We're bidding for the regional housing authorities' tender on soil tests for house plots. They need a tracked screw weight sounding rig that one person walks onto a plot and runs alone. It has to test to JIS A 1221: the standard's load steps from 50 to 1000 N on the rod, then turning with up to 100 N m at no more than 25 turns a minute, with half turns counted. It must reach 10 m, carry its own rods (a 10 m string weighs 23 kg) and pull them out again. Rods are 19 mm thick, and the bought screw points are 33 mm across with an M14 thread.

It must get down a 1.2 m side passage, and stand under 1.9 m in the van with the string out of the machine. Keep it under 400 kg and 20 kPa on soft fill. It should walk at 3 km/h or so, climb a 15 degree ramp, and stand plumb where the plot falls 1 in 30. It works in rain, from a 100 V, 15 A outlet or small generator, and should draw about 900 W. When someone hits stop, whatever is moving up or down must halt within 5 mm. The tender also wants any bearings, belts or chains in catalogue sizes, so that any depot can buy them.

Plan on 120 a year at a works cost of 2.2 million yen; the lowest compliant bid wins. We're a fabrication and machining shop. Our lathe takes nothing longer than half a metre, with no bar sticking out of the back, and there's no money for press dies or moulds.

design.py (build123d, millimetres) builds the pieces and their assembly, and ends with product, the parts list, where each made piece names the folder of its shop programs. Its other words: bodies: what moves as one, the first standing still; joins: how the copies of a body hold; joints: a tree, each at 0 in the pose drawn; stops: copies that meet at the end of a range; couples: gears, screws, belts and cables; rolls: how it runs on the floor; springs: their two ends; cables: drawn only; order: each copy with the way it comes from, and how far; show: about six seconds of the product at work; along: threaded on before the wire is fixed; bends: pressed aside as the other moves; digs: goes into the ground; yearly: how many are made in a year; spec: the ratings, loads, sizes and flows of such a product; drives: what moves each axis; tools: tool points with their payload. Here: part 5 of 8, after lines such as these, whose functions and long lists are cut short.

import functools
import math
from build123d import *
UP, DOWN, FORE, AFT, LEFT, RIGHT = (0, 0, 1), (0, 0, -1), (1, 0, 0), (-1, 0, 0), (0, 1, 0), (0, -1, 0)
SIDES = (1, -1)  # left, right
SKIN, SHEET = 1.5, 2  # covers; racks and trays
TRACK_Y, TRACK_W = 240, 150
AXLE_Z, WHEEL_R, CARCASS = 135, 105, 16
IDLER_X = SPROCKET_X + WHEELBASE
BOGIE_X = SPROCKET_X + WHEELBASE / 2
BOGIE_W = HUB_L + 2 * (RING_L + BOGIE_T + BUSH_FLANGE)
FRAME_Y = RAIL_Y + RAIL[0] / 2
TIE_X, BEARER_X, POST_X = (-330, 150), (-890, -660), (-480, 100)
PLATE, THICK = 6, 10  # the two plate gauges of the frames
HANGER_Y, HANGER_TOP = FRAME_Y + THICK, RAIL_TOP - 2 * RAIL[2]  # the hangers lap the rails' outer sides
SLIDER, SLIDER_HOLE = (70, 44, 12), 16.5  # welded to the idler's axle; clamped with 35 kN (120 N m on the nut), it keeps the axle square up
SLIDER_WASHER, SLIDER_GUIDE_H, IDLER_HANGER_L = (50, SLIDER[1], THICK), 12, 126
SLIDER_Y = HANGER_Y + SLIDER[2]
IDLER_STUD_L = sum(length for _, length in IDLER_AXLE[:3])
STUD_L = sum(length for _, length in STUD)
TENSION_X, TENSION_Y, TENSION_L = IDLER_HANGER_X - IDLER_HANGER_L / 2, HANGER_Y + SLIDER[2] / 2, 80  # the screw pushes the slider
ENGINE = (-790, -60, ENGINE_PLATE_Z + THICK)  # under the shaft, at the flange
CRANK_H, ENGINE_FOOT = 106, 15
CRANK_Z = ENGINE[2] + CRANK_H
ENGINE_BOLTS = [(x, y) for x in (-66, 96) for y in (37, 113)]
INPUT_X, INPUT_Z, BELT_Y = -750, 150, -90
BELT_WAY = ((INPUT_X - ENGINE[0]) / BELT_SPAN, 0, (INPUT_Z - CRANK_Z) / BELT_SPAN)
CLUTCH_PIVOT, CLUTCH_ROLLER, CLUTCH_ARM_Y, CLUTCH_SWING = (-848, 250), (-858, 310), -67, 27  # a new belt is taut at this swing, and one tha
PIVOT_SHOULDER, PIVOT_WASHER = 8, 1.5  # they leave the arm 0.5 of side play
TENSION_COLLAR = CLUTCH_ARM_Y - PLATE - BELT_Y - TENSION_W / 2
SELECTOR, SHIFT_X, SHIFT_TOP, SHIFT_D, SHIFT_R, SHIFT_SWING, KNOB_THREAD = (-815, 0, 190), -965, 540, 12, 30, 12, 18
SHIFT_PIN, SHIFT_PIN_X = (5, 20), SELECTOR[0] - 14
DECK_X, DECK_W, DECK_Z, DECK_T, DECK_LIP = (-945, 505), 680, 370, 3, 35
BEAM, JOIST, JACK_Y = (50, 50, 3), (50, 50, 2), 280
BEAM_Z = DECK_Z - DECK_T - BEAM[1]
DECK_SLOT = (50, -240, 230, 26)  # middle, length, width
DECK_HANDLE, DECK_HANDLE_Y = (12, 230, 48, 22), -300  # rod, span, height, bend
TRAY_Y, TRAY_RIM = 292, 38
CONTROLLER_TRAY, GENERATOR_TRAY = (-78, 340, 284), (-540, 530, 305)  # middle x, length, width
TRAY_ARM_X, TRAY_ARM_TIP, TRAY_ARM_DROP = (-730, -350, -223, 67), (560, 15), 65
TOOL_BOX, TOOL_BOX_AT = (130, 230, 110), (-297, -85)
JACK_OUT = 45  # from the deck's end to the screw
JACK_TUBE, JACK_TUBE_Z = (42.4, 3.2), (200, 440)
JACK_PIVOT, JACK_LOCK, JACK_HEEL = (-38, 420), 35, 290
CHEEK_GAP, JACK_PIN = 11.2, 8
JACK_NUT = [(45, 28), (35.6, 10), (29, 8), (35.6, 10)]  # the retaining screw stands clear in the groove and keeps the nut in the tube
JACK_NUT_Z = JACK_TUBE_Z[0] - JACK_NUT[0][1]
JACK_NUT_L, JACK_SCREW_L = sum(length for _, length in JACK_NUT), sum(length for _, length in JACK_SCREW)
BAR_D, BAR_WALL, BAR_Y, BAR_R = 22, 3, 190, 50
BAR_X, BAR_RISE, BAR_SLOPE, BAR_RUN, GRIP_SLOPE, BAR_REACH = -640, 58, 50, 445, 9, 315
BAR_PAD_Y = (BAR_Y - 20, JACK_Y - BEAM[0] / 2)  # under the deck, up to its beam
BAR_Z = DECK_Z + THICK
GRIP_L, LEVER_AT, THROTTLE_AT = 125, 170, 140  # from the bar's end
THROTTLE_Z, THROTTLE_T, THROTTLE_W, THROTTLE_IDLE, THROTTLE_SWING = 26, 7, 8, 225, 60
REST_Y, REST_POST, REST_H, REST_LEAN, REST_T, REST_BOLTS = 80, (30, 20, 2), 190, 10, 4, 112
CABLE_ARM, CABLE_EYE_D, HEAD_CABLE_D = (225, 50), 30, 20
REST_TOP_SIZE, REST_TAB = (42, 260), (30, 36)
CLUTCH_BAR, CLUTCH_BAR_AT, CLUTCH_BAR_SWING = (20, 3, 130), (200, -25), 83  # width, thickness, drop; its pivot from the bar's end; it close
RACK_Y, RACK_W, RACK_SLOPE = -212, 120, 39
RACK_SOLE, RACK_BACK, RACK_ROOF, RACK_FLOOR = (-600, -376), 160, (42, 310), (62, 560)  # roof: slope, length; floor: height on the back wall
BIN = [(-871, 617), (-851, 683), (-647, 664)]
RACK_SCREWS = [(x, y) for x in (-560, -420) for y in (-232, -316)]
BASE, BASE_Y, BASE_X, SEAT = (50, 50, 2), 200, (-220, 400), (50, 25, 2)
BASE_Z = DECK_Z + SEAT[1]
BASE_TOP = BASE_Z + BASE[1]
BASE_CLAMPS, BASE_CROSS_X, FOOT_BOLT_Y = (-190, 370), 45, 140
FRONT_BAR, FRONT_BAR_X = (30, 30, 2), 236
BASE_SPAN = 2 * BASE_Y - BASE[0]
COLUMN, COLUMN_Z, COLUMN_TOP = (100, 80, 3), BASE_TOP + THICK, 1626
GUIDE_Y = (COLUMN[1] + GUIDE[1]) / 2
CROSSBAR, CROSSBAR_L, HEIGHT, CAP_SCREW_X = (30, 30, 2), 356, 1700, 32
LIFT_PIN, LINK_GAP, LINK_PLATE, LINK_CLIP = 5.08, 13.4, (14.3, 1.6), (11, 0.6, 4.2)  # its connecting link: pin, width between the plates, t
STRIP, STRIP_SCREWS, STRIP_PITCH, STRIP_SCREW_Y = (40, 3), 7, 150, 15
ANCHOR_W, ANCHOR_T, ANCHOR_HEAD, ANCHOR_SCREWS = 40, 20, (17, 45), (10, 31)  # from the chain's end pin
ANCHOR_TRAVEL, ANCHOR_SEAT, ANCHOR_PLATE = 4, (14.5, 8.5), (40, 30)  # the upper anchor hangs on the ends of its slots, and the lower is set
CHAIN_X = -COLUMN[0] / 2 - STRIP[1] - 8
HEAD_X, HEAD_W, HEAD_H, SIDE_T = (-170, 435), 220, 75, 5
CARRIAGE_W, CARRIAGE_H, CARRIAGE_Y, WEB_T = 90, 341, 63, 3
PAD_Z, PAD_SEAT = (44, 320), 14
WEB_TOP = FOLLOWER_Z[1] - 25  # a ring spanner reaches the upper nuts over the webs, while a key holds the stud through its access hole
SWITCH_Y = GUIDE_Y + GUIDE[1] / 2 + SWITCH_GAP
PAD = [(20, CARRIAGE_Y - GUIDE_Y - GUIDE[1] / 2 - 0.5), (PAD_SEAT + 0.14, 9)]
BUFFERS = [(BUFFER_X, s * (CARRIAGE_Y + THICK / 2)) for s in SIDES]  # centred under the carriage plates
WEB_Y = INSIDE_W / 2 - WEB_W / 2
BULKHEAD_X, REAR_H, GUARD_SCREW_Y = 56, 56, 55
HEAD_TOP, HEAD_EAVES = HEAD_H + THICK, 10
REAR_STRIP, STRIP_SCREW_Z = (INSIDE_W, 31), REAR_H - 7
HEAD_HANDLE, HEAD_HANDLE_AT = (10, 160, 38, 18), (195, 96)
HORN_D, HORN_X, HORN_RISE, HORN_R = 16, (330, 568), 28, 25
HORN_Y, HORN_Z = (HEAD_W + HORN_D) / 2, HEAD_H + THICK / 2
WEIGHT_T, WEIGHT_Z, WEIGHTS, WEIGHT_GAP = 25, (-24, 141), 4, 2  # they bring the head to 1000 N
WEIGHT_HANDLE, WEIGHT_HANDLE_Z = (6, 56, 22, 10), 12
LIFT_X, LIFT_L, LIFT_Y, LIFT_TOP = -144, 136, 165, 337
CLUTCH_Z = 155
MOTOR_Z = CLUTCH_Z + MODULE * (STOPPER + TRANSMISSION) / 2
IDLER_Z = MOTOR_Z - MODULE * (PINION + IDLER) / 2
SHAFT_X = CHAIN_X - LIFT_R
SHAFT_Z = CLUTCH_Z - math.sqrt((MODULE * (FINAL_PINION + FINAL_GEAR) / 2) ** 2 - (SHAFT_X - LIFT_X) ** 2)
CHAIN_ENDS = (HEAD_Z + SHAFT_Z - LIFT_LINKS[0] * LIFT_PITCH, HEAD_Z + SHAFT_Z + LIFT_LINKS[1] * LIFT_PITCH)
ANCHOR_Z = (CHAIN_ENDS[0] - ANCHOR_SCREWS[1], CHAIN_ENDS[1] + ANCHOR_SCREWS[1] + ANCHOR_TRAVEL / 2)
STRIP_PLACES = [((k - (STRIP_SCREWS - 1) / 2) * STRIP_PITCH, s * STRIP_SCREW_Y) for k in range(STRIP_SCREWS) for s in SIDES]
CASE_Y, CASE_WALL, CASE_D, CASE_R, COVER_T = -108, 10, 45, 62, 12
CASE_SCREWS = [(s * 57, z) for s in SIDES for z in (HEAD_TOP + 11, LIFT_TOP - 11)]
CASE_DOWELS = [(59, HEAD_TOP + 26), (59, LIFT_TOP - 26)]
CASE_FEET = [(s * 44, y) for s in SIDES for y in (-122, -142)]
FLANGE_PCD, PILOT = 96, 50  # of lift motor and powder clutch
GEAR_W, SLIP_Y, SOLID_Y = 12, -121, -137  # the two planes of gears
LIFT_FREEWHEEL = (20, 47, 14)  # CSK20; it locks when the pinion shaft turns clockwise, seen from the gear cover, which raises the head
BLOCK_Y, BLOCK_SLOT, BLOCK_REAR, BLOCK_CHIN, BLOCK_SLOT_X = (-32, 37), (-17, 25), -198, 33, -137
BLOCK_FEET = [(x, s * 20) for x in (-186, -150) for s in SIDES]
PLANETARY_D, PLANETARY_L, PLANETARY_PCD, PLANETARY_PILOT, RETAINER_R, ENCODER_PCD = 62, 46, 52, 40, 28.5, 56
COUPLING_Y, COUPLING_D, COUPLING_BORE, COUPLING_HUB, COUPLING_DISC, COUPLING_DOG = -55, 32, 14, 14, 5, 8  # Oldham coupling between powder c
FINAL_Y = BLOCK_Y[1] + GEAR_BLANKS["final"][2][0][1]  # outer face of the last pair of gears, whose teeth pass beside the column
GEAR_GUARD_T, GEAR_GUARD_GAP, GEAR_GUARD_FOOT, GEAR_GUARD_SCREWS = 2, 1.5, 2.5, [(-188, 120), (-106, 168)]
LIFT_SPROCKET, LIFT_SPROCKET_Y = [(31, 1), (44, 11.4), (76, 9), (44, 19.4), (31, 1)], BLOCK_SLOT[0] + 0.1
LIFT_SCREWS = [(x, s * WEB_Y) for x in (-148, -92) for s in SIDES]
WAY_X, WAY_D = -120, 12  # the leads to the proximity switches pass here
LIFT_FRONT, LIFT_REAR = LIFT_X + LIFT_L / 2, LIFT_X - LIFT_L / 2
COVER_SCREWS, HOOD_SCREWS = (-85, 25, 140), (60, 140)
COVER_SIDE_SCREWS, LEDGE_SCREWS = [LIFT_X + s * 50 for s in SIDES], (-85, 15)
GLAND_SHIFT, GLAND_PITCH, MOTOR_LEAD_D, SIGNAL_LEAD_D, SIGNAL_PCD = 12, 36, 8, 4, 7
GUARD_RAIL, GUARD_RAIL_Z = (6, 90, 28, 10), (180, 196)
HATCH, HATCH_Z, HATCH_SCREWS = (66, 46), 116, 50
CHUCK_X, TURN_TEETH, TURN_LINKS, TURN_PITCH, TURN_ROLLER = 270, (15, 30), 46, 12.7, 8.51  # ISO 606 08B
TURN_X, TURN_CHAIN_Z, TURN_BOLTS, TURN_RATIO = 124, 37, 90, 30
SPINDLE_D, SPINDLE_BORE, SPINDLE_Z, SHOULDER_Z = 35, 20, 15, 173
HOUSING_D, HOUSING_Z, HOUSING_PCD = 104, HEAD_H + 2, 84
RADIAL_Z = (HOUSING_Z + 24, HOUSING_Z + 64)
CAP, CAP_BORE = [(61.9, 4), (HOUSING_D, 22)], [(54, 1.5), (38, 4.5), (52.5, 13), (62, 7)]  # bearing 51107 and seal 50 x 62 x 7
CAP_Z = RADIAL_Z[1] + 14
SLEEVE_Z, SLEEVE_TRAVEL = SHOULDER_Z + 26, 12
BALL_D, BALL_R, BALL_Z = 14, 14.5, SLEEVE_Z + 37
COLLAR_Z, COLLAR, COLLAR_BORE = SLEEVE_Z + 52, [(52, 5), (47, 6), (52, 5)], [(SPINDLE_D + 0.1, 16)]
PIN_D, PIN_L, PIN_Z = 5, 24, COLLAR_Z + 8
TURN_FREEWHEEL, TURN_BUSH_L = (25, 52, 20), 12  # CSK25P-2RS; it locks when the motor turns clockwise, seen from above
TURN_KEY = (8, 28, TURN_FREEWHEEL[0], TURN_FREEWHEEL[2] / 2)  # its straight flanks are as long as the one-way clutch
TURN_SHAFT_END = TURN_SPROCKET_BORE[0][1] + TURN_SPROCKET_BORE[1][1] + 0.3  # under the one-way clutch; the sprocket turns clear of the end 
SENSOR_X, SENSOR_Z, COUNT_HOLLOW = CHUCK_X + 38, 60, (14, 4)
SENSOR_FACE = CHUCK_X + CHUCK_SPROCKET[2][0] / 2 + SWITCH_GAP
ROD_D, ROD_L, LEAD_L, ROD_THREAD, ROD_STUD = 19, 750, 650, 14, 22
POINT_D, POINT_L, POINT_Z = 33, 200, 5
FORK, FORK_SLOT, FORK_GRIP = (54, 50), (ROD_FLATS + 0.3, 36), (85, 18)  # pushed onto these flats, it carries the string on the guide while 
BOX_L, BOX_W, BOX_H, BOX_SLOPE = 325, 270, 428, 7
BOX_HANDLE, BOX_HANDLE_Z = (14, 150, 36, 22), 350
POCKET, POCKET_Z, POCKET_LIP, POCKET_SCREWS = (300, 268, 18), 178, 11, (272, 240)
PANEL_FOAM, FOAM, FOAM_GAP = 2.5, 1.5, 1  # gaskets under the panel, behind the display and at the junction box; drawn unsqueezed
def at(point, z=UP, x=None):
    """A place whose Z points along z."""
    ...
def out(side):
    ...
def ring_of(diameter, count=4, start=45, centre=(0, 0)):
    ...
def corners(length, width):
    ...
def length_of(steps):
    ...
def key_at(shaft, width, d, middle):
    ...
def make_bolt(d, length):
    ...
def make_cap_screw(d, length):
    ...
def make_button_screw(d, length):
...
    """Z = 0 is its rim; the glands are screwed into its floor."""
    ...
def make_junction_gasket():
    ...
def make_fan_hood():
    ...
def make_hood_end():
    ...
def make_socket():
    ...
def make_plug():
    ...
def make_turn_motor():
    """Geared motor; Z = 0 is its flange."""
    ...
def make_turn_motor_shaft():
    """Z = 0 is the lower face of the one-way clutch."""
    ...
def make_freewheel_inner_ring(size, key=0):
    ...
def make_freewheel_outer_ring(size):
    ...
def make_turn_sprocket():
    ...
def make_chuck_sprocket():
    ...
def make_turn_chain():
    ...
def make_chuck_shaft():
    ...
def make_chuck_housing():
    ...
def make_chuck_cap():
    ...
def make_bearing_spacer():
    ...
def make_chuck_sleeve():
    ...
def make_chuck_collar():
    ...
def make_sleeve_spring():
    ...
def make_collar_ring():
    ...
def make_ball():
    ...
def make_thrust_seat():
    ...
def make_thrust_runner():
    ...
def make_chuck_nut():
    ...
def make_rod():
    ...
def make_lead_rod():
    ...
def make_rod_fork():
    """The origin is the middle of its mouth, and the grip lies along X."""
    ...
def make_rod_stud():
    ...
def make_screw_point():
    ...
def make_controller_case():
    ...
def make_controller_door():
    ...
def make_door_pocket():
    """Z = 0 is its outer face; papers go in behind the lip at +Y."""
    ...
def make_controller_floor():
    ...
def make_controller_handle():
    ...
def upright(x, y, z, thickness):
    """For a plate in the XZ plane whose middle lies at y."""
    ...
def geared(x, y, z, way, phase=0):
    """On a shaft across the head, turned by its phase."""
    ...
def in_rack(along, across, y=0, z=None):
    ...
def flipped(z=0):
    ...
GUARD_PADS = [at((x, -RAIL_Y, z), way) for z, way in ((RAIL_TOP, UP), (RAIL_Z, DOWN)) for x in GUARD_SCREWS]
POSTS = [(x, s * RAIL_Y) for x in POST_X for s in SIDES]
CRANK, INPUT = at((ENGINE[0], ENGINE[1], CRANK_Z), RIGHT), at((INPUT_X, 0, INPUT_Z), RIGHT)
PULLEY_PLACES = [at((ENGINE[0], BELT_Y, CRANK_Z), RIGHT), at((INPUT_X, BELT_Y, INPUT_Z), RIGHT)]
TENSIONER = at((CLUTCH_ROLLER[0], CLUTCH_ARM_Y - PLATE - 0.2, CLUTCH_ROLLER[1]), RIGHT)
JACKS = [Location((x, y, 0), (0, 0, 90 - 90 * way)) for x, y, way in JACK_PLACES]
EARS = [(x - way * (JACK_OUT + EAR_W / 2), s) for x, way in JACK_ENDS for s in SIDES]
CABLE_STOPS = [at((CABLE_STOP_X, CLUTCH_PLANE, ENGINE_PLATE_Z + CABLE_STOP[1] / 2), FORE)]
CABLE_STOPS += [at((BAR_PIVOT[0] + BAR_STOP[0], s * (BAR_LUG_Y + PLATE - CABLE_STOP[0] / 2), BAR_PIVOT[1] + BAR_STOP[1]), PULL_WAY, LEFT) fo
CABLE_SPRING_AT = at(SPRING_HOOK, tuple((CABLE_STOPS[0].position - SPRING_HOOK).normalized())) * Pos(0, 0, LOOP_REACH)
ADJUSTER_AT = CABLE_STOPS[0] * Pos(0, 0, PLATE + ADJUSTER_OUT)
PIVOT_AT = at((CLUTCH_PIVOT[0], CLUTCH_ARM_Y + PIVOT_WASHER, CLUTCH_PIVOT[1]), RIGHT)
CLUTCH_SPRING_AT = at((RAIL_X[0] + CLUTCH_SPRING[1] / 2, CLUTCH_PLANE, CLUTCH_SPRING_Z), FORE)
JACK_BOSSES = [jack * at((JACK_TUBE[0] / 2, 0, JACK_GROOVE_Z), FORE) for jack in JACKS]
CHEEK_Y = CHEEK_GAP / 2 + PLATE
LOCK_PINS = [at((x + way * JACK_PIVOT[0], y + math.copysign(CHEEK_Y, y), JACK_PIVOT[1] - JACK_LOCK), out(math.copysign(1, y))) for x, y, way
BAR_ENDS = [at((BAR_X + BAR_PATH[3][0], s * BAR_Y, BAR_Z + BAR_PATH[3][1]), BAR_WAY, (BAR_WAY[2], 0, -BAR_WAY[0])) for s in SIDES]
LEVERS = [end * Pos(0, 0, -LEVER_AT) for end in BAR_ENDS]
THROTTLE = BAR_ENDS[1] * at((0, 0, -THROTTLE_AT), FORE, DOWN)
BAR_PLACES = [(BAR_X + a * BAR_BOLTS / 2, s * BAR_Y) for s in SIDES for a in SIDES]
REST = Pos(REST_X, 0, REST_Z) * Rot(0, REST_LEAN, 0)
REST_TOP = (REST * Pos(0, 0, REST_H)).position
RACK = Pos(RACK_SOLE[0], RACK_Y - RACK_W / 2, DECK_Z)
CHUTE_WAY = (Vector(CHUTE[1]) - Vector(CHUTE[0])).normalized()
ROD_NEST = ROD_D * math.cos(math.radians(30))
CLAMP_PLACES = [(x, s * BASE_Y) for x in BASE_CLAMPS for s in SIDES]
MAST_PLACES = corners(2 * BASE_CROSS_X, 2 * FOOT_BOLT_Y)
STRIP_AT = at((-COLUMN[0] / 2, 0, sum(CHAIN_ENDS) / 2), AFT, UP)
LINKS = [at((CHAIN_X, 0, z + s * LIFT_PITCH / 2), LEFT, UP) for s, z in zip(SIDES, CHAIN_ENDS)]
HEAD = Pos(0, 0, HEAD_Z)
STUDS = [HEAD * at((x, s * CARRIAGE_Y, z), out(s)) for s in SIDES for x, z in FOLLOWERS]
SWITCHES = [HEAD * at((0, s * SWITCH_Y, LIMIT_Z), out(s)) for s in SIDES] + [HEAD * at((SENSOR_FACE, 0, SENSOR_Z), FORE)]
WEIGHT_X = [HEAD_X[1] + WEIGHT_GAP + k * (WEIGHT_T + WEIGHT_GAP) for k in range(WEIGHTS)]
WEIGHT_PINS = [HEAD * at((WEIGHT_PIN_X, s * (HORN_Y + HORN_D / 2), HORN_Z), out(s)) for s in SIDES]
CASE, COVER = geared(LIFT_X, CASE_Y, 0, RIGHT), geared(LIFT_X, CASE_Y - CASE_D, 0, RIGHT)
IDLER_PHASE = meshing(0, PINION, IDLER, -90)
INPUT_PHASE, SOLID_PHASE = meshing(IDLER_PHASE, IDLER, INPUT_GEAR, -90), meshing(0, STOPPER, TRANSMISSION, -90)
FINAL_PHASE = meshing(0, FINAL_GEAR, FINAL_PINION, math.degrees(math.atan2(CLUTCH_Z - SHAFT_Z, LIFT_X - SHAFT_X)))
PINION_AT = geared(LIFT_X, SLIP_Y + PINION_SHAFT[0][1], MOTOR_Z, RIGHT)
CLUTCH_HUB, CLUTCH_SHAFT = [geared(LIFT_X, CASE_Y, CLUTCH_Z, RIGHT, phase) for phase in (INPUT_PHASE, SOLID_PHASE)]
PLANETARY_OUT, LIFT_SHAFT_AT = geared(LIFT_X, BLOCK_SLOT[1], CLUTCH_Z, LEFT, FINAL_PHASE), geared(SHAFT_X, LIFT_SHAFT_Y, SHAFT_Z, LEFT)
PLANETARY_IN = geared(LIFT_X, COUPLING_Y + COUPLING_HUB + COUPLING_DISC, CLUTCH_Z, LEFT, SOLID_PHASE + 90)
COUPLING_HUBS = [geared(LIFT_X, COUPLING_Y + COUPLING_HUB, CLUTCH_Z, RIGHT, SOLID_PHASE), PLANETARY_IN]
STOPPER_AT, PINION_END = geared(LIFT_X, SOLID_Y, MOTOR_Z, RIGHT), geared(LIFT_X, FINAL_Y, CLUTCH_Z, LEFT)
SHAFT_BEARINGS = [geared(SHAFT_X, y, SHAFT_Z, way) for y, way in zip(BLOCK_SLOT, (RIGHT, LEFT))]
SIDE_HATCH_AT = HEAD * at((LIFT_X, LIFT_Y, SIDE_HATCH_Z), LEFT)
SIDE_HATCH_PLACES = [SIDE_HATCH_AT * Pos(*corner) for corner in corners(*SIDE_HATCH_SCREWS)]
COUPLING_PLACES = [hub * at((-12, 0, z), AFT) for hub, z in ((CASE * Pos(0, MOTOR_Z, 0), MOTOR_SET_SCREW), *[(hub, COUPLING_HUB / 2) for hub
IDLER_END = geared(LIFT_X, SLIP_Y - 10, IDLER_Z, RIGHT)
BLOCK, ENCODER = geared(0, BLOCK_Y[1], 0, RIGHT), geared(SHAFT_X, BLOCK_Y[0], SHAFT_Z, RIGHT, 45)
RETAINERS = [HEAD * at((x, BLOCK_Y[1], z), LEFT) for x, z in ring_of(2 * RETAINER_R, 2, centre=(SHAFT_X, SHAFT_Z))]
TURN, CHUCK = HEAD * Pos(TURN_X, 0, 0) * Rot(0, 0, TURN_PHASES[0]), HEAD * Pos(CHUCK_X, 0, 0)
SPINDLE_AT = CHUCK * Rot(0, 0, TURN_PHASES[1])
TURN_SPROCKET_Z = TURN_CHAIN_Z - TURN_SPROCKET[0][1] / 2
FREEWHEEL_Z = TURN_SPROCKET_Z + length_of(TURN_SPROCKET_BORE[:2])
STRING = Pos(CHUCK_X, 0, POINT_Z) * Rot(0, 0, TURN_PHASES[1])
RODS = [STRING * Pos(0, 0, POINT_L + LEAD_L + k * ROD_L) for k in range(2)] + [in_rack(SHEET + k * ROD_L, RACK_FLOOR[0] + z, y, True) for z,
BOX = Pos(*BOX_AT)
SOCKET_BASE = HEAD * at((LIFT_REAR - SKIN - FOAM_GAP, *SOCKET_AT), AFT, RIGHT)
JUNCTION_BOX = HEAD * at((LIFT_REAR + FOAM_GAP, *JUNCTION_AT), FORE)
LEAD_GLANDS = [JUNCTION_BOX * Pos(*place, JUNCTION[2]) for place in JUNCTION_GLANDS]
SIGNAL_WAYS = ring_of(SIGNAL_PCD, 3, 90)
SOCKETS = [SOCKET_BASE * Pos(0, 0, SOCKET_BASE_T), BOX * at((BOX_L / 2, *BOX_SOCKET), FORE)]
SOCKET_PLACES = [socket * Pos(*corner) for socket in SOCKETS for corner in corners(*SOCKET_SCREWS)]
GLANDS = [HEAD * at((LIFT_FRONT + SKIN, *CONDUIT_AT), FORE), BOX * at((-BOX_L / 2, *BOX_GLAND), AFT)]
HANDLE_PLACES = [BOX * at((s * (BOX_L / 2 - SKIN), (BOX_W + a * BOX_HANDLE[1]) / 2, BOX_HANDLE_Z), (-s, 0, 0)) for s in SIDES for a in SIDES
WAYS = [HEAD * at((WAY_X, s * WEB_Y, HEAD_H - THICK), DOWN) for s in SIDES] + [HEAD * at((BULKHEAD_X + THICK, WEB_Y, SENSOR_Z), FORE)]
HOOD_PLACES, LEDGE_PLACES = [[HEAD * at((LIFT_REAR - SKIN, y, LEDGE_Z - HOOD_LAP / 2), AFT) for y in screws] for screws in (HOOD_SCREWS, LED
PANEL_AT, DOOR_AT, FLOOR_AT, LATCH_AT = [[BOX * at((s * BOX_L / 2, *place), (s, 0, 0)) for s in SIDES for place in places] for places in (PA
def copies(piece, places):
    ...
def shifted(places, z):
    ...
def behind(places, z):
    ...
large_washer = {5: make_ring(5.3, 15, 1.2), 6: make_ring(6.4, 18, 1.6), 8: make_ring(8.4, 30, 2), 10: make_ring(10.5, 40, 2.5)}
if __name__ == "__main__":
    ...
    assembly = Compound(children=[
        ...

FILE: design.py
        *copies(make_bogie_bush(), [at((BOGIE_X, s * (TRACK_Y - a * BOGIE_W / 2), AXLE_Z), out(s * a)) for s in SIDES for a in SIDES]),  # Bogie bush
        *copies(make_idler_axle(), [at((IDLER_X, s * (SLIDER_Y - IDLER_STUD_L), AXLE_Z), out(s)) for s in SIDES]),  # Idler axle
        *copies(make_idler_slider(), [at((IDLER_X, s * HANGER_Y, AXLE_Z), out(s)) for s in SIDES]),  # Idler slider
        *copies(make_slider_washer(), [at((IDLER_X, s * FRAME_Y, AXLE_Z), out(-s)) for s in SIDES]),  # Slider washer
        *copies(make_bogie_axle(), [at((BOGIE_X, s * (HANGER_Y - STUD_L), AXLE_Z), out(s)) for s in SIDES]),  # Bogie axle
        *copies(make_nut(16, True), [at((x, s * y, AXLE_Z), out(-s)) for x, y in ((IDLER_X, FRAME_Y - SLIDER_WASHER[2]), (BOGIE_X, FRAME_Y)) for s in SIDES]),  # Axle nut

        *copies(make_bolt(10, TENSION_L), [at((IDLER_X - SLIDER[0] / 2 - TENSION_L, s * TENSION_Y, AXLE_Z), AFT) for s in SIDES]),  # Tension screw
        *copies(make_nut(10), [at((TENSION_X - THICK, s * TENSION_Y, AXLE_Z), AFT) for s in SIDES]),  # Tension nut

        Pos(*ENGINE) * make_engine(),  # Engine-1
        Pos(*ENGINE) * make_engine_covers(),  # Engine silencer-1
        Pos(*ENGINE) * make_engine_shroud(),  # Engine shroud-1
        Pos(*ENGINE) * make_engine_tank(),  # Engine tank-1
        CRANK * make_crankshaft(),  # Crankshaft-1
        *copies(make_bolt(8, 25), [Pos(*ENGINE) * Pos(x, y, ENGINE_FOOT) for x, y in ENGINE_BOLTS]),  # Engine bolt with thread lock
        key_at(CRANK, 6, 20, 28) * make_key(6, 28),  # Engine key-1
        key_at(INPUT, 5, 15, 86) * make_key(5, 25),  # Input key-1
        PULLEY_PLACES[0] * make_engine_pulley(),  # Engine pulley-1
        PULLEY_PLACES[1] * make_transaxle_pulley(),  # Transaxle pulley-1
        *copies(make_set_screw(6, 10), [place * at((0, bore / 2 + 10, -17), LEFT) for place, bore in zip(PULLEY_PLACES, (20, 15))]),  # Pulley set screw
        at((ENGINE[0], BELT_Y, CRANK_Z), RIGHT, BELT_WAY) * make_v_belt(),  # Drive belt-1
        Pos(0, 0, 0) * make_belt_guard(),  # Belt guard-1
        Pos(0, 0, 0) * make_pulley_guard(),  # Pulley guard-1
        *copies(make_button_screw(6, 10), shifted(GUARD_PADS, THICK + SKIN)),  # Belt guard screw with thread lock
        at((CLUTCH_PIVOT[0], CLUTCH_ARM_Y - 0.2, CLUTCH_PIVOT[1]), RIGHT) * make_clutch_arm(),  # Clutch arm-1
        PIVOT_AT * make_ring(10.2, 18, PIVOT_WASHER),  # Clutch pivot washer-1
        PIVOT_AT * make_shoulder_screw(8, 10, PIVOT_SHOULDER, 13),  # Clutch pivot screw-1
        TENSIONER * make_tension_stud(),  # Tension stud-1
        TENSIONER * Pos(0, 0, TENSION_COLLAR + 0.1) * make_tension_roller(),  # Tension roller-1
        TENSIONER * flipped(-PLATE) * make_nut(8, True),  # Tension stud nut-1
        CLUTCH_SPRING_AT * make_clutch_spring(),  # Clutch spring-1
        CABLE_SPRING_AT * make_cable_spring(),  # Cable spring-1
        ADJUSTER_AT * make_cable_adjuster(),  # Cable adjuster-1
        CABLE_STOPS[0] * Pos(0, 0, PLATE) * make_nut(6),  # Adjuster lock nut-1
        Pos(SHIFT_X, 0, SELECTOR[2]) * make_shift_lever(),  # Shift lever-1
        Pos(SHIFT_PIN_X, 0, SELECTOR[2] - SHIFT_PIN[1] / 2) * make_shift_pin(),  # Shift pin-1
        Pos(SHIFT_X, 0, SHIFT_TOP - KNOB_THREAD) * make_shift_knob(),  # Shift knob-1

        Pos(0, 0, DECK_Z) * make_deck(),  # Deck-1
        *copies(make_deck_beam(), [at((DECK_X[0] + THICK, s * JACK_Y, BEAM_Z + BEAM[1] / 2), FORE) for s in SIDES]),  # Deck beam
        *copies(make_beam_cap(), [jack * at((-JACK_OUT, 0, BEAM_Z + BEAM[1] / 2), AFT) for jack in JACKS]),  # Beam cap
        *copies(make_handlebar_pad(), [Location((BAR_X, s * sum(BAR_PAD_Y) / 2, DECK_Z - DECK_T - THICK), (0, 0, 90 - 90 * s)) for s in SIDES]),  # Handlebar pad
        *copies(make_tray_arm(), [at((x - PLATE / 2, 0, DECK_Z), FORE) for x in TRAY_ARM_X]),  # Tray arm
        *copies(make_deck_joist(), [at((x, JACK_Y - BEAM[0] / 2, BEAM_Z + BEAM[1] / 2), RIGHT) for x in POST_X]),  # Deck joist
        *copies(make_beam_sleeve(), [Pos(x, y, BEAM_Z) for x, y in POSTS]),  # Beam sleeve
        *copies(make_seat_sleeve(), [Pos(x, y, DECK_Z) for x, y in CLAMP_PLACES]),  # Seat sleeve
        *copies(make_base_seat(), [at((BASE_X[0], s * BASE_Y, DECK_Z + SEAT[1] / 2), FORE) for s in SIDES]),  # Base seat
        *copies(make_lashing_ear(), [upright(x, s * (DECK_W + PLATE) / 2, DECK_Z - DECK_LIP, PLATE) for x, s in EARS]),  # Lashing ear
        *copies(make_ear_gusset(), [at((x + s * PLATE / 2, s * DECK_W / 2, DECK_Z), (-s, 0, 0), out(-s)) for x, s in EARS]),  # Ear gusset
        Pos(DECK_SLOT[0], DECK_HANDLE_Y, DECK_Z) * make_deck_handle(),  # Deck handle-1
        *copies(make_bolt(10, 65), [Pos(x, y, DECK_Z) for x, y in POSTS]),  # Deck bolt
        Pos(CONTROLLER_TRAY[0], TRAY_Y + CONTROLLER_TRAY[2] / 2, DECK_Z) * make_controller_tray(),  # Controller tray-1
        Pos(GENERATOR_TRAY[0], TRAY_Y + GENERATOR_TRAY[2] / 2, DECK_Z) * make_generator_tray(),  # Generator tray-1
        *copies(make_button_screw(6, 12), [Pos(x, y, DECK_Z + SHEET) for x, y in TRAY_PLACES]),  # Tray screw
        *copies(make_nut(6, True), [at((x, y, DECK_Z - DECK_T), DOWN) for x, y in TRAY_PLACES]),  # Tray nut
        Pos(*TOOL_BOX_AT, DECK_Z) * make_tool_box(),  # Tool box-1
        *copies(make_tool_box_end(), [upright(TOOL_BOX_AT[0], TOOL_BOX_AT[1] + s * (TOOL_BOX[1] + SKIN) / 2, DECK_Z, SKIN) for s in SIDES]),  # Tool box end

        *copies(make_jack_cheek(), [jack * upright(JACK_PIVOT[0], s * (CHEEK_GAP + PLATE) / 2, JACK_PIVOT[1], PLATE) for jack in JACKS for s in SIDES]),  # Jack cheek
        *copies(make_jack_blade(), [jack * upright(JACK_PIVOT[0], 0, JACK_PIVOT[1], THICK) for jack in JACKS]),  # Jack blade
        *copies(make_jack_tube(), shifted(JACKS, JACK_TUBE_Z[0])),  # Jack tube
        *copies(make_jack_cap(), shifted(JACKS, JACK_TUBE_Z[1])),  # Jack cap
        *copies(make_jack_nut(), shifted(JACKS, JACK_NUT_Z)),  # Jack nut
        *copies(make_tommy_pin(), [jack * at((0, s * JACK_NUT[0][0] / 2, JACK_NUT_Z + JACK_NUT[0][1] / 2), out(s)) for jack in JACKS for s in SIDES]),  # Tommy pin
        *copies(make_jack_boss(), JACK_BOSSES),  # Jack boss
        *copies(make_button_screw(6, 12), shifted(JACK_BOSSES, PLATE)),  # Jack retaining screw with thread lock
        *copies(make_jack_bush(), [jack * at((JACK_PIVOT[0], -CHEEK_GAP / 2, JACK_PIVOT[1]), LEFT) for jack in JACKS]),  # Jack bush
        *copies(make_jack_screw(), JACKS),  # Jack screw
        *copies(make_jack_foot(), JACKS),  # Jack foot
        *copies(large_washer[8], shifted(JACKS, JACK_SCREW_L)),  # Jack stop washer
        *copies(make_cap_screw(8, 16), shifted(JACKS, JACK_SCREW_L + 2)),  # Jack stop screw
        *copies(make_bolt(10, 35), [jack * at((JACK_PIVOT[0], -CHEEK_Y, JACK_PIVOT[1]), RIGHT) for jack in JACKS]),  # Jack pivot bolt
        *copies(make_nut(10, True), [jack * at((JACK_PIVOT[0], CHEEK_Y, JACK_PIVOT[1]), LEFT) for jack in JACKS]),  # Jack pivot nut
        *copies(make_lock_pin(), LOCK_PINS),  # Jack lock pin

        *copies(make_handlebar(), [Pos(BAR_X, s * BAR_Y, BAR_Z) for s in SIDES]),  # Handlebar
        *copies(make_handlebar_foot(), [Pos(BAR_X, s * BAR_Y, DECK_Z) for s in SIDES]),  # Handlebar foot
        *copies(make_bolt(8, 25), [Pos(x, y, BAR_Z) for x, y in BAR_PLACES]),  # Handlebar bolt with thread lock
        Pos(PANEL_X, 0, PANEL_Z) * make_handle_panel(),  # Handle panel-1
        *copies(make_bar_lug(), [upright(BAR_PIVOT[0], s * (BAR_LUG_Y + PLATE / 2), BAR_PIVOT[1], PLATE) for s in SIDES]),  # Clutch bar lug
        Pos(BAR_PIVOT[0], 0, BAR_PIVOT[1]) * make_clutch_bar(),  # Clutch bar-1
        *copies(make_shoulder_screw(6, 8, CLUTCH_BAR[1] + 1, 7.2), [at((BAR_PIVOT[0], s * BAR_LUG_Y, BAR_PIVOT[1]), out(-s)) for s in SIDES]),  # Clutch bar screw
        *copies(make_lever_bracket(), LEVERS),  # Lever bracket
        *copies(make_steering_lever(), LEVERS),  # Steering lever
        THROTTLE * make_throttle_case(),  # Throttle case-1
        THROTTLE * Location((0, 0, THROTTLE_Z + 0.1), (0, 0, THROTTLE_IDLE)) * make_throttle_lever(),  # Throttle lever-1
        *copies(make_grip(), shifted(BAR_ENDS, 4 - GRIP_L)),  # Grip
        Pos(REST_X, 0, PANEL_Z + SHEET) * make_rest_foot(),  # Rest foot-1
        *copies(make_rest_post(), [REST * Pos(0, s * REST_Y, REST_H / 2) for s in SIDES]),  # Rest post
        REST * at((0, REST_Y - REST_POST[1] / 2, REST_H / 2), RIGHT) * make_rest_rung(),  # Rest rung-1
        Pos(REST_TOP) * make_rest_top(),  # Rest top-1
        Pos(REST_TOP) * upright(0, REST_TOP_SIZE[1] / 2 - REST_T, PLATE, REST_T) * make_rest_tab(),  # Rest tab-1
        Pos(REST_TOP) * Pos(*CABLE_ARM) * make_cable_grommet(),  # Cable grommet-1
        *copies(make_bolt(6, 16), [Pos(REST_X, s * REST_BOLTS, REST_Z) for s in SIDES]),  # Rest bolt
        *copies(make_nut(6, True), [at((REST_X, s * REST_BOLTS, PANEL_Z), DOWN) for s in SIDES]),  # Rest nut

        *copies(make_rack_side(), [RACK * upright(0, s * (RACK_W - SHEET) / 2, 0, SHEET) for s in SIDES]),  # Rack side
        RACK * Pos(SOLE_L / 2, 0, 0) * make_rack_sole(),  # Rack sole-1
        RACK * make_rack_roof(),  # Rack roof-1
        in_rack((RACK_FLOOR[1] + SHEET) / 2, RACK_FLOOR[0] - SHEET) * make_rack_floor(),  # Rack floor-1
        in_rack(SHEET + KEEPER_L / 2, RACK_FLOOR[0] + ROD_D + ROD_NEST) * make_rack_keeper(),  # Rack keeper-1
        RACK * at(((CHUTE[0][0] + CHUTE[1][0]) / 2, 0, (CHUTE[0][1] + CHUTE[1][1]) / 2), (-CHUTE_WAY.Y, 0, CHUTE_WAY.X), (CHUTE_WAY.X, 0, CHUTE_WAY.Y)) * make_rack_chute(),  # Rack chute-1
        RACK * make_bin_floor(),  # Bin floor-1
        RACK * at((BIN_FRONT_X, 0, (BIN_FOOT[1] + BIN[2][1] - DECK_Z) / 2), AFT, UP) * make_bin_front(),  # Bin front-1
        *copies(make_cap_screw(6, 10), [at((x, y, DECK_Z - DECK_T), DOWN) for x, y in RACK_SCREWS]),  # Rack screw

        *copies(make_base_tube(), [at((BASE_X[0], s * BASE_Y, BASE_Z + BASE[1] / 2), FORE) for s in SIDES]),  # Base tube
        *copies(make_base_cross_tube(), [at((s * BASE_CROSS_X, BASE_SPAN / 2, BASE_Z + BASE[1] / 2), RIGHT) for s in SIDES]),  # Base cross tube
        *copies(make_base_sleeve(), [Pos(x, y, BASE_Z) for x, y in CLAMP_PLACES]),  # Base sleeve
        *copies(make_mast_sleeve(), [Pos(x, y, BASE_Z) for x, y in MAST_PLACES]),  # Mast sleeve
        at((FRONT_BAR_X, BASE_SPAN / 2, BASE_TOP - FRONT_BAR[1] / 2), RIGHT) * make_base_front_bar(),  # Base front bar-1
        Pos(CHUCK_X, 0, BASE_TOP) * make_rod_guide(),  # Rod guide-1
        *copies(make_bolt(10, 90), [Pos(x, y, BASE_TOP) for x, y in CLAMP_PLACES]),  # Base clamp bolt
        *copies(make_nut(10, True), [at((x, y, DECK_Z - DECK_T), DOWN) for x, y in CLAMP_PLACES]),  # Base clamp nut
        Pos(0, 0, BASE_TOP) * make_mast_foot(),  # Mast foot-1
        *copies(make_bolt(12, 80), [Pos(x, y, COLUMN_Z) for x, y in MAST_PLACES]),  # Mast bolt
        *copies(make_nut(12, True), [at((x, y, BASE_Z), DOWN) for x, y in MAST_PLACES]),  # Mast nut
        Pos(0, 0, COLUMN_Z) * make_column(),  # Column-1
        Pos(0, 0, COLUMN_TOP) * make_column_cap(),  # Column cap-1
        Pos(0, GUIDE_Y, COLUMN_Z) * make_left_guide_rail(),  # Left guide rail-1
        Location((0, -GUIDE_Y, COLUMN_Z), (0, 0, 180)) * make_right_guide_rail(),  # Right guide rail-1
        STRIP_AT * make_chain_strip(),  # Chain strip-1
        *copies(make_button_screw(3, 6), [STRIP_AT * Pos(*place, STRIP[1]) for place in STRIP_PLACES]),  # Chain strip screw
        *copies(make_anchor_plate(), [at((COLUMN[2] - COLUMN[0] / 2, 0, z), FORE) for z in ANCHOR_Z]),  # Anchor plate
        *copies(make_chain_anchor(), [at((-COLUMN[0] / 2, 0, z), AFT, out(s)) for s, z in zip(SIDES, CHAIN_ENDS)]),  # Chain anchor
        *copies(make_cap_screw(8, 25), [at((ANCHOR_SEAT[1] - ANCHOR_T - COLUMN[0] / 2, s * ANCHOR_SCREWS[0], z), AFT) for z in ANCHOR_Z for s in SIDES]),  # Anchor screw
        at((CHAIN_X, 0, CHAIN_ENDS[0]), RIGHT) * make_lift_chain(),  # Lift chain-1
        *copies(make_connecting_link(), LINKS),  # Connecting link
        *copies(make_link_plate(), shifted(LINKS, LINK_GAP / 2)),  # Link plate
        *copies(make_link_clip(), shifted(LINKS, LINK_FACE)),  # Link clip
        *copies(make_buffer(), [Pos(x, y, COLUMN_Z) for x, y in BUFFERS]),  # Buffer
        Pos(0, 0, COLUMN_TOP + THICK) * make_mast_top_plate(),  # Mast top plate-1
        *copies(make_mast_top_leg(), [Pos(0, s * GUIDE_Y, COLUMN_TOP + THICK + PLATE) for s in SIDES]),  # Mast top leg
        at((0, CROSSBAR_L / 2, HEIGHT - CROSSBAR[1] / 2), RIGHT) * make_crossbar(),  # Crossbar-1
        *copies(make_crossbar_cap(), [at((0, s * CROSSBAR_L / 2, HEIGHT - CROSSBAR[1] / 2), out(s)) for s in SIDES]),  # Crossbar cap
        *copies(make_cap_screw(8, 16), [Pos(s * CAP_SCREW_X, 0, COLUMN_TOP + THICK + PLATE) for s in SIDES]),  # Mast top screw

        *copies(make_head_side(), [HEAD * upright(0, s * (HEAD_W - SIDE_T) / 2, 0, SIDE_T) for s in SIDES]),  # Head side
        *copies(make_carriage_plate(), [HEAD * upright(0, s * (CARRIAGE_Y + THICK / 2), 0, THICK) for s in SIDES]),  # Carriage plate
        *copies(make_carriage_web(), [HEAD * at((a * CARRIAGE_W / 2, s * WEB_Y, (HEAD_H + WEB_TOP) / 2), (-a, 0, 0)) for s in SIDES for a in SIDES]),  # Carriage web
        HEAD * Pos(0, 0, CARRIAGE_H) * make_carriage_top(),  # Carriage top-1
        *copies(make_cross_plate(), [HEAD * at((x, 0, 0), FORE) for x in (BULKHEAD_X, HEAD_X[1] - THICK)]),  # Cross plate
        HEAD * at((HEAD_X[0], 0, 0), FORE) * make_rear_plate(),  # Rear plate-1
        HEAD * at((HEAD_X[0] - SHEET, 0, STRIP_Z), FORE) * make_rear_strip(),  # Rear strip-1
        *copies(make_button_screw(4, 8), [HEAD * at((HEAD_X[0] - SHEET, s * WEB_Y, STRIP_SCREW_Z), AFT) for s in SIDES]),  # Rear strip screw
        *copies(make_lift_seat(), [HEAD * Pos(WAY_X, s * WEB_Y, HEAD_H - THICK) for s in SIDES]),  # Lift seat
        HEAD * Pos(0, 0, HEAD_H) * make_head_plate(),  # Head plate-1
        HEAD * at((SENSOR_X, 0, SENSOR_Z), FORE) * make_sensor_tab(),  # Sensor tab-1
        *copies(make_cable_bush(), WAYS),  # Cable bush
        *copies(make_head_handle(), [HEAD * Pos(HEAD_HANDLE_AT[0], s * HEAD_HANDLE_AT[1], HEAD_TOP) for s in SIDES]),  # Head handle
        *copies(make_weight_horn(), [HEAD * Pos(HORN_X[0], s * HORN_Y, HORN_Z) for s in SIDES]),  # Weight horn
        *copies(make_trim_weight(), [HEAD * at((x, 0, 0), FORE) for x in WEIGHT_X]),  # Trim weight
        *copies(make_weight_handle(), [HEAD * at((x + WEIGHT_T / 2, s * (HEAD_W / 2 - 2), WEIGHT_HANDLE_Z), out(s), UP) for x in WEIGHT_X for s in SIDES]),  # Weight handle
        *copies(make_lock_pin(), WEIGHT_PINS),  # Weight pin
        HEAD * Pos(0, 0, -SKIN) * make_chain_guard(),  # Chain guard-1
        *copies(make_button_screw(4, 10), [HEAD * at((x, y, -SKIN), DOWN) for x, y in GUARD_PLACES]),  # Chain guard screw
        *copies(make_follower_stud(), STUDS),  # Follower stud
        *copies(make_follower_roller(), behind(STUDS, 1.1)),  # Follower roller
        *copies(make_nut(10), shifted(STUDS, THICK)),  # Follower nut
        *copies(make_guide_pad(), [HEAD * at((0, s * (CARRIAGE_Y - PAD[0][1]), z), out(s)) for s in SIDES for z in PAD_Z]),  # Guide pad
        *copies(make_proximity_switch(), SWITCHES),  # Proximity switch
        *copies(make_lock_nut(12, 17, 4), shifted(SWITCHES[:2], CARRIAGE_Y + THICK - SWITCH_Y) + shifted(SWITCHES[2:], SENSOR_X + PLATE - SENSOR_FACE)),  # Switch nut

        HEAD * Pos(0, 0, HEAD_H) * make_lift_base(),  # Lift base-1
        *copies(make_cap_screw(8, 20), [HEAD * at((x, y, HEAD_H - THICK), DOWN) for x, y in LIFT_SCREWS]),  # Lift base screw
        CASE * make_gear_case(),  # Gear case-1
        *copies(make_cap_screw(6, 20), [HEAD * at((LIFT_X + x, y, HEAD_H), DOWN) for x, y in CASE_FEET]),  # Gear case screw
        COVER * make_gear_cover(),  # Gear cover-1
        *copies(make_dowel(5, 16), [COVER * Pos(x, y, -8) for x, y in CASE_DOWELS]),  # Cover dowel
        *copies(make_cap_screw(5, 20), [COVER * Pos(x, y, COVER_T) for x, y in CASE_SCREWS]),  # Gear cover screw

        *copies(make_outer_ring("6001"), [COVER * Pos(0, MOTOR_Z, 0), COVER * Pos(0, CLUTCH_Z, 0), IDLER_END * flipped()]),  # Gear bearing outer ring
        *copies(make_inner_ring("6001"), [COVER * Pos(0, MOTOR_Z, 0), COVER * Pos(0, CLUTCH_Z, 0), IDLER_END * flipped()]),  # Gear bearing inner ring
        COVER * Pos(0, HATCH_Z, COVER_T) * make_grease_hatch(),  # Grease hatch-1
        *copies(make_button_screw(4, 10), [COVER * Pos(s * HATCH_SCREWS / 2, HATCH_Z, COVER_T + SHEET) for s in SIDES]),  # Hatch screw
        COVER * Pos(0, GUARD_RAIL_Z[1], COVER_T) * make_cover_rail(),  # Cover rail-1
        *copies(make_cap_screw(3, 16), [COVER * at((x, y, 3.5), DOWN) for x, y in COVER_RAIL_PLACES]),  # Cover rail screw
        HEAD * at((LIFT_X, LIFT_Y, GUARD_RAIL_Z[0]), LEFT) * make_guard_rail(),  # Guard rail-1
        CASE * Pos(0, MOTOR_Z, 0) * make_lift_motor(),  # Lift motor-1
        CASE * Pos(0, MOTOR_Z, 0) * make_lift_motor_shaft(),  # Lift motor shaft-1
        *copies(make_cap_screw(5, 20), [CASE * Pos(x, y, CASE_WALL) for z in (MOTOR_Z, CLUTCH_Z) for x, y in ring_of(FLANGE_PCD, centre=(0, z))]),  # Flange screw
        PINION_AT * make_pinion_shaft(),  # Pinion shaft-1
        key_at(PINION_AT, PINION_KEY[0], *PINION_KEY[2:]) * make_key(*PINION_KEY[:2]),  # Coupling key-1
        STOPPER_AT * make_freewheel_outer_ring(LIFT_FREEWHEEL),  # Lift freewheel outer ring-1
        STOPPER_AT * make_freewheel_inner_ring(LIFT_FREEWHEEL),  # Lift freewheel inner ring-1
        STOPPER_AT * make_stopper_gear(),  # Stopper gear-1
        geared(LIFT_X, CASE_Y - 1, IDLER_Z, RIGHT) * make_idler_pin(),  # Idler pin-1
        geared(LIFT_X, SLIP_Y, IDLER_Z, RIGHT, IDLER_PHASE) * make_idler_gear(),  # Idler gear-1
        *copies(large_washer[5], [IDLER_END, *RETAINERS]),  # Retaining washer
        PINION_END * make_ring(5.3, 20, 1.2),  # Final pinion washer-1
        *copies(make_button_screw(5, 10), shifted([IDLER_END, *RETAINERS, PINION_END], 1.2)),  # Retaining screw with thread lock
        CASE * Pos(0, CLUTCH_Z, 0) * make_powder_clutch(),  # Powder clutch-1
        CLUTCH_HUB * make_powder_clutch_hub(),  # Powder clutch hub-1
        CLUTCH_SHAFT * make_powder_clutch_shaft(),  # Powder clutch shaft-1
        key_at(CLUTCH_HUB, 8, 25, CASE_Y - SLIP_Y + 7.5) * make_key(8, 14),  # Hub key-1
        geared(LIFT_X, SLIP_Y, CLUTCH_Z, RIGHT, INPUT_PHASE) * make_input_gear(),  # Input gear-1
        key_at(CLUTCH_SHAFT, 5, 15, CASE_Y - SOLID_Y + 7) * make_key(5, 12),  # Transmission key-1
        geared(LIFT_X, SOLID_Y, CLUTCH_Z, RIGHT, SOLID_PHASE) * make_transmission_gear(),  # Transmission gear-1
        BLOCK * make_sprocket_block(),  # Sprocket block-1
        *copies(make_cap_screw(8, 25), [HEAD * at((x, y, HEAD_H), DOWN) for x, y in BLOCK_FEET]),  # Block screw
        geared(LIFT_X, BLOCK_SLOT[1], CLUTCH_Z, LEFT) * make_planetary_case(),  # Planetary case-1
        PLANETARY_IN * make_planetary_input(),  # Planetary input-1
        *copies(make_key(*OLDHAM_KEYS[0][:2]), [key_at(shaft, seat[0], *seat[2:]) for shaft, seat in zip((CLUTCH_SHAFT, PLANETARY_IN), OLDHAM_KEYS)]),  # Oldham key
        *copies(make_coupling_hub(), COUPLING_HUBS),  # Oldham hub
        PLANETARY_IN * Pos(0, 0, -COUPLING_DISC) * make_coupling_disc(),  # Oldham disc-1
        *copies(make_set_screw(4, 5), COUPLING_PLACES),  # Coupling set screw
        PLANETARY_OUT * make_planetary_output(),  # Planetary output-1
        *copies(make_cap_screw(5, 20), [HEAD * at((x, BLOCK_Y[1], z), LEFT) for x, z in ring_of(PLANETARY_PCD, centre=(LIFT_X, CLUTCH_Z))]),  # Planetary screw
        key_at(PLANETARY_OUT, FINAL_KEY[0], *FINAL_KEY[2:]) * make_key(*FINAL_KEY[:2]),  # Final pinion key-1
        geared(LIFT_X, FINAL_Y, CLUTCH_Z, RIGHT, FINAL_PHASE) * make_final_pinion(),  # Final pinion-1
        LIFT_SHAFT_AT * make_lift_shaft(),  # Lift shaft-1
        key_at(LIFT_SHAFT_AT, LIFT_KEYS[0][0], *LIFT_KEYS[0][2:]) * make_key(*LIFT_KEYS[0][:2]),  # Lift sprocket key-1
        key_at(LIFT_SHAFT_AT, LIFT_KEYS[1][0], *LIFT_KEYS[1][2:]) * make_key(*LIFT_KEYS[1][:2]),  # Final gear key-1
        geared(SHAFT_X, LIFT_SPROCKET_Y, SHAFT_Z, LEFT) * make_lift_sprocket(),  # Lift sprocket-1
        HEAD * at((SHAFT_X + 21.5, LIFT_SPROCKET_Y + SET_SCREW_Z, SHAFT_Z), FORE) * make_set_screw(6, 6),  # Sprocket set screw-1
        *copies(make_outer_ring("6005"), SHAFT_BEARINGS),  # Shaft bearing outer ring
        *copies(make_inner_ring("6005"), SHAFT_BEARINGS),  # Shaft bearing inner ring
        geared(SHAFT_X, FINAL_Y, SHAFT_Z, RIGHT) * make_final_gear(),  # Final gear-1
        geared(SHAFT_X, FINAL_Y, SHAFT_Z, LEFT) * make_ring(6.4, 30, 1.6),  # Final gear washer-1
        geared(SHAFT_X, FINAL_Y + 1.6, SHAFT_Z, LEFT) * make_button_screw(6, 12),  # Final gear screw with thread lock-1
        BLOCK * make_gear_guard(),  # Gear guard-1
        *copies(make_button_screw(4, 10), [BLOCK * at((x, y, -GEAR_GUARD_FOOT), DOWN) for x, y in GEAR_GUARD_SCREWS]),  # Gear guard screw
        ENCODER * make_encoder(),  # Encoder-1
        ENCODER * Pos(0, 0, 3) * make_encoder_hub(),  # Encoder hub-1
        ENCODER * at((7, 0, 23.5), FORE) * make_set_screw(3, 3),  # Encoder set screw-1
        *copies(make_cap_screw(3, 6), [ENCODER * Pos(x, y, 1) for x, y in ring_of(ENCODER_PCD, 2, 0)]),  # Encoder screw
        HEAD * make_lift_cover(),  # Lift cover-1
        HEAD * make_lift_ledge(),  # Lift ledge-1
        *copies(make_button_screw(4, 8), LEDGE_PLACES),  # Ledge screw
        *copies(make_button_screw(4, 10), [HEAD * at((LIFT_REAR - SKIN, y, HEAD_H + THICK / 2), AFT) for y in COVER_SCREWS] + [HEAD * at((x, LIFT_Y, HEAD_H + THICK / 2), LEFT) for x in COVER_SIDE_SCREWS]),  # Lift cover screw
        SIDE_HATCH_AT * make_side_hatch(),  # Side hatch-1
        *copies(make_button_screw(4, 8), shifted(SIDE_HATCH_PLACES, SKIN)),  # Side hatch screw
        SIDE_HATCH_AT * Pos(0, 0, SKIN) * make_hatch_knob(),  # Hatch knob-1
        SIDE_HATCH_AT * flipped() * make_button_screw(6, 10),  # Hatch knob screw-1
        HEAD * make_fan_hood(),  # Fan hood-1
        HEAD * upright(0, LIFT_Y + SKIN / 2, 0, SKIN) * make_hood_end(),  # Hood end-1
        *copies(make_button_screw(4, 8), shifted(HOOD_PLACES, SKIN)),  # Hood screw
        SOCKET_BASE * Pos(0, 0, -FOAM_GAP) * make_socket_gasket(),  # Socket gasket-1
        SOCKET_BASE * make_socket_base(),  # Socket base-1
        JUNCTION_BOX * Pos(0, 0, -FOAM_GAP) * make_junction_gasket(),  # Junction gasket-1
        JUNCTION_BOX * make_junction_box(),  # Junction box-1
        *copies(make_button_screw(4, 12), [HEAD * at((LIFT_REAR, *place), FORE) for place in SOCKET_BASE_PLACES] + [HEAD * at((LIFT_REAR - SKIN, *place), AFT) for place in JUNCTION_PLACES]),  # Junction screw
        *copies(make_gland(MOTOR_LEAD_D + 0.2), LEAD_GLANDS[:2]),  # Motor lead gland
        *copies(make_gland(SIGNAL_LEAD_D + 0.2, SIGNAL_WAYS), LEAD_GLANDS[2:]),  # Signal lead gland
        *copies(make_socket(), SOCKETS),  # Cable socket
        *copies(make_plug(), SOCKETS),  # Cable plug
        *copies(make_button_screw(4, 12), shifted(SOCKET_PLACES, 5)),  # Socket screw
        *copies(make_clinch_nut(), behind(HOOD_PLACES, SKIN) + behind(LEDGE_PLACES, 2 * SKIN) + behind(SOCKET_PLACES[4:] + PANEL_AT + LATCH_AT, SKIN) + behind(DOOR_AT, 2 * SKIN) + behind(SIDE_HATCH_PLACES, SKIN)),  # Clinch nut
        *copies(make_gland(), GLANDS),  # Cable gland
        *copies(make_lock_nut(20, 24, 5), behind(GLANDS, SKIN)),  # Gland nut

        HEAD * Pos(TURN_X, 0, HEAD_TOP) * make_turn_motor(),  # Rotation motor-1
        TURN * Pos(0, 0, FREEWHEEL_Z) * make_turn_motor_shaft(),  # Rotation motor shaft-1
        *copies(make_cap_screw(8, 25), [HEAD * at((TURN_X + x, y, HEAD_H), DOWN) for x, y in corners(TURN_BOLTS, TURN_BOLTS)]),  # Rotation motor screw
        key_at(TURN * Pos(0, 0, FREEWHEEL_Z), TURN_KEY[0], *TURN_KEY[2:]) * make_key(*TURN_KEY[:2]),  # Freewheel key-1
        TURN * Pos(0, 0, FREEWHEEL_Z) * make_freewheel_outer_ring(TURN_FREEWHEEL),  # Rotation freewheel outer ring-1
        TURN * Pos(0, 0, FREEWHEEL_Z) * make_freewheel_inner_ring(TURN_FREEWHEEL, TURN_KEY[0]),  # Rotation freewheel inner ring-1
        TURN * Pos(0, 0, TURN_SPROCKET_Z) * make_turn_sprocket(),  # Motor sprocket-1
        TURN * Pos(0, 0, TURN_SPROCKET_Z + 0.3) * make_ring(25.04, 28.03, TURN_BUSH_L),  # Motor sprocket bush-1
        TURN * flipped(FREEWHEEL_Z - TURN_SHAFT_END) * large_washer[8],  # Freewheel washer-1
        TURN * flipped(FREEWHEEL_Z - TURN_SHAFT_END - 2) * make_cap_screw(8, 16),  # Freewheel screw with thread lock-1
        HEAD * Pos(TURN_X, 0, TURN_CHAIN_Z) * make_turn_chain(),  # Rotation chain-1
        CHUCK * Pos(0, 0, HOUSING_Z) * make_chuck_housing(),  # Chuck housing-1
        *copies(make_cap_screw(8, 20), [CHUCK * at((x, y, HEAD_H), DOWN) for x, y in ring_of(HOUSING_PCD)]),  # Housing screw
        *copies(make_outer_ring("6007"), [CHUCK * Pos(0, 0, z) for z in RADIAL_Z]),  # Chuck bearing outer ring
        *copies(make_inner_ring("6007"), [CHUCK * Pos(0, 0, z) for z in RADIAL_Z]),  # Chuck bearing inner ring
        CHUCK * Pos(0, 0, RADIAL_Z[0] + 14) * make_bearing_spacer(),  # Bearing spacer-1
        CHUCK * Pos(0, 0, CAP_Z) * make_chuck_cap(),  # Chuck cap-1
        *copies(make_cap_screw(6, 25), [CHUCK * Pos(x, y, CAP_Z + length_of(CAP) - 6) for x, y in ring_of(HOUSING_PCD)]),  # Cap screw
        *copies(make_thrust_seat(), [CHUCK * flipped(HEAD_H + 12), CHUCK * Pos(0, 0, SHOULDER_Z - 12)]),  # Thrust bearing seat
        *copies(make_thrust_runner(), [CHUCK * flipped(HEAD_H + 12), CHUCK * Pos(0, 0, SHOULDER_Z - 12)]),  # Thrust bearing runner
        CHUCK * Pos(0, 0, SHOULDER_Z + 1) * make_ring(50, 62, 7),  # Chuck seal-1
        SPINDLE_AT * Pos(0, 0, SPINDLE_Z) * make_chuck_shaft(),  # Chuck shaft-1
        key_at(SPINDLE_AT * Pos(0, 0, SPINDLE_Z), SPINDLE_KEY[0], *SPINDLE_KEY[2:]) * make_key(*SPINDLE_KEY[:2]),  # Chuck key-1
        SPINDLE_AT * Pos(0, 0, SPINDLE_Z + 12) * make_chuck_sprocket(),  # Chuck sprocket-1
        SPINDLE_AT * flipped(SPINDLE_Z + 12) * make_chuck_nut(),  # Chuck nut-1
        *copies(make_ball(), [SPINDLE_AT * Pos(x, y, BALL_Z) for x, y in ring_of(2 * BALL_R, 3, 0)]),  # Chuck ball
        SPINDLE_AT * Pos(0, 0, SLEEVE_Z - SLEEVE_TRAVEL) * make_sleeve_spring(),  # Sleeve spring-1
        SPINDLE_AT * Pos(0, 0, SLEEVE_Z) * make_chuck_sleeve(),  # Chuck sleeve-1
        SPINDLE_AT * Pos(0, 0, COLLAR_Z) * make_chuck_collar(),  # Chuck collar-1
        *copies(make_dowel(PIN_D, PIN_L), [SPINDLE_AT * at((s * SPINDLE_D / 2, PIN_L / 2, PIN_Z), RIGHT) for s in SIDES]),  # Collar pin
        SPINDLE_AT * Pos(0, 0, PIN_Z) * make_collar_ring(),  # Collar ring-1
        STRING * make_screw_point(),  # Screw point-1
        STRING * Pos(0, 0, POINT_L) * make_lead_rod(),  # Lead rod-1
        *copies(make_rod(), RODS),  # Rod
        *copies(make_rod_stud(), shifted([STRING * Pos(0, 0, POINT_L + LEAD_L - ROD_L), *RODS], ROD_L + ROD_STUD)),  # Rod stud with thread lock
        at((TOOL_BOX_AT[0], TOOL_BOX_AT[1] - FORK_GRIP[0], DECK_Z + SKIN), UP, LEFT) * make_rod_fork(),  # Rod fork-1

        BOX * make_controller_case(),  # Controller case-1
        *copies(make_controller_handle(), [BOX * at((s * BOX_L / 2, BOX_W / 2, BOX_HANDLE_Z), (s, 0, 0)) for s in SIDES]),  # Controller handle
        *copies(large_washer[6], HANDLE_PLACES),  # Handle washer
        *copies(make_cap_screw(6, 12), shifted(HANDLE_PLACES, 1.6)),  # Handle screw
        BOX * make_controller_floor(),  # Controller floor-1
        BOX * make_controller_door(),  # Controller door-1
        BOX * at((0, BOX_W + POCKET[2] + SKIN, POCKET_Z), RIGHT) * make_door_pocket(),  # Door pocket-1
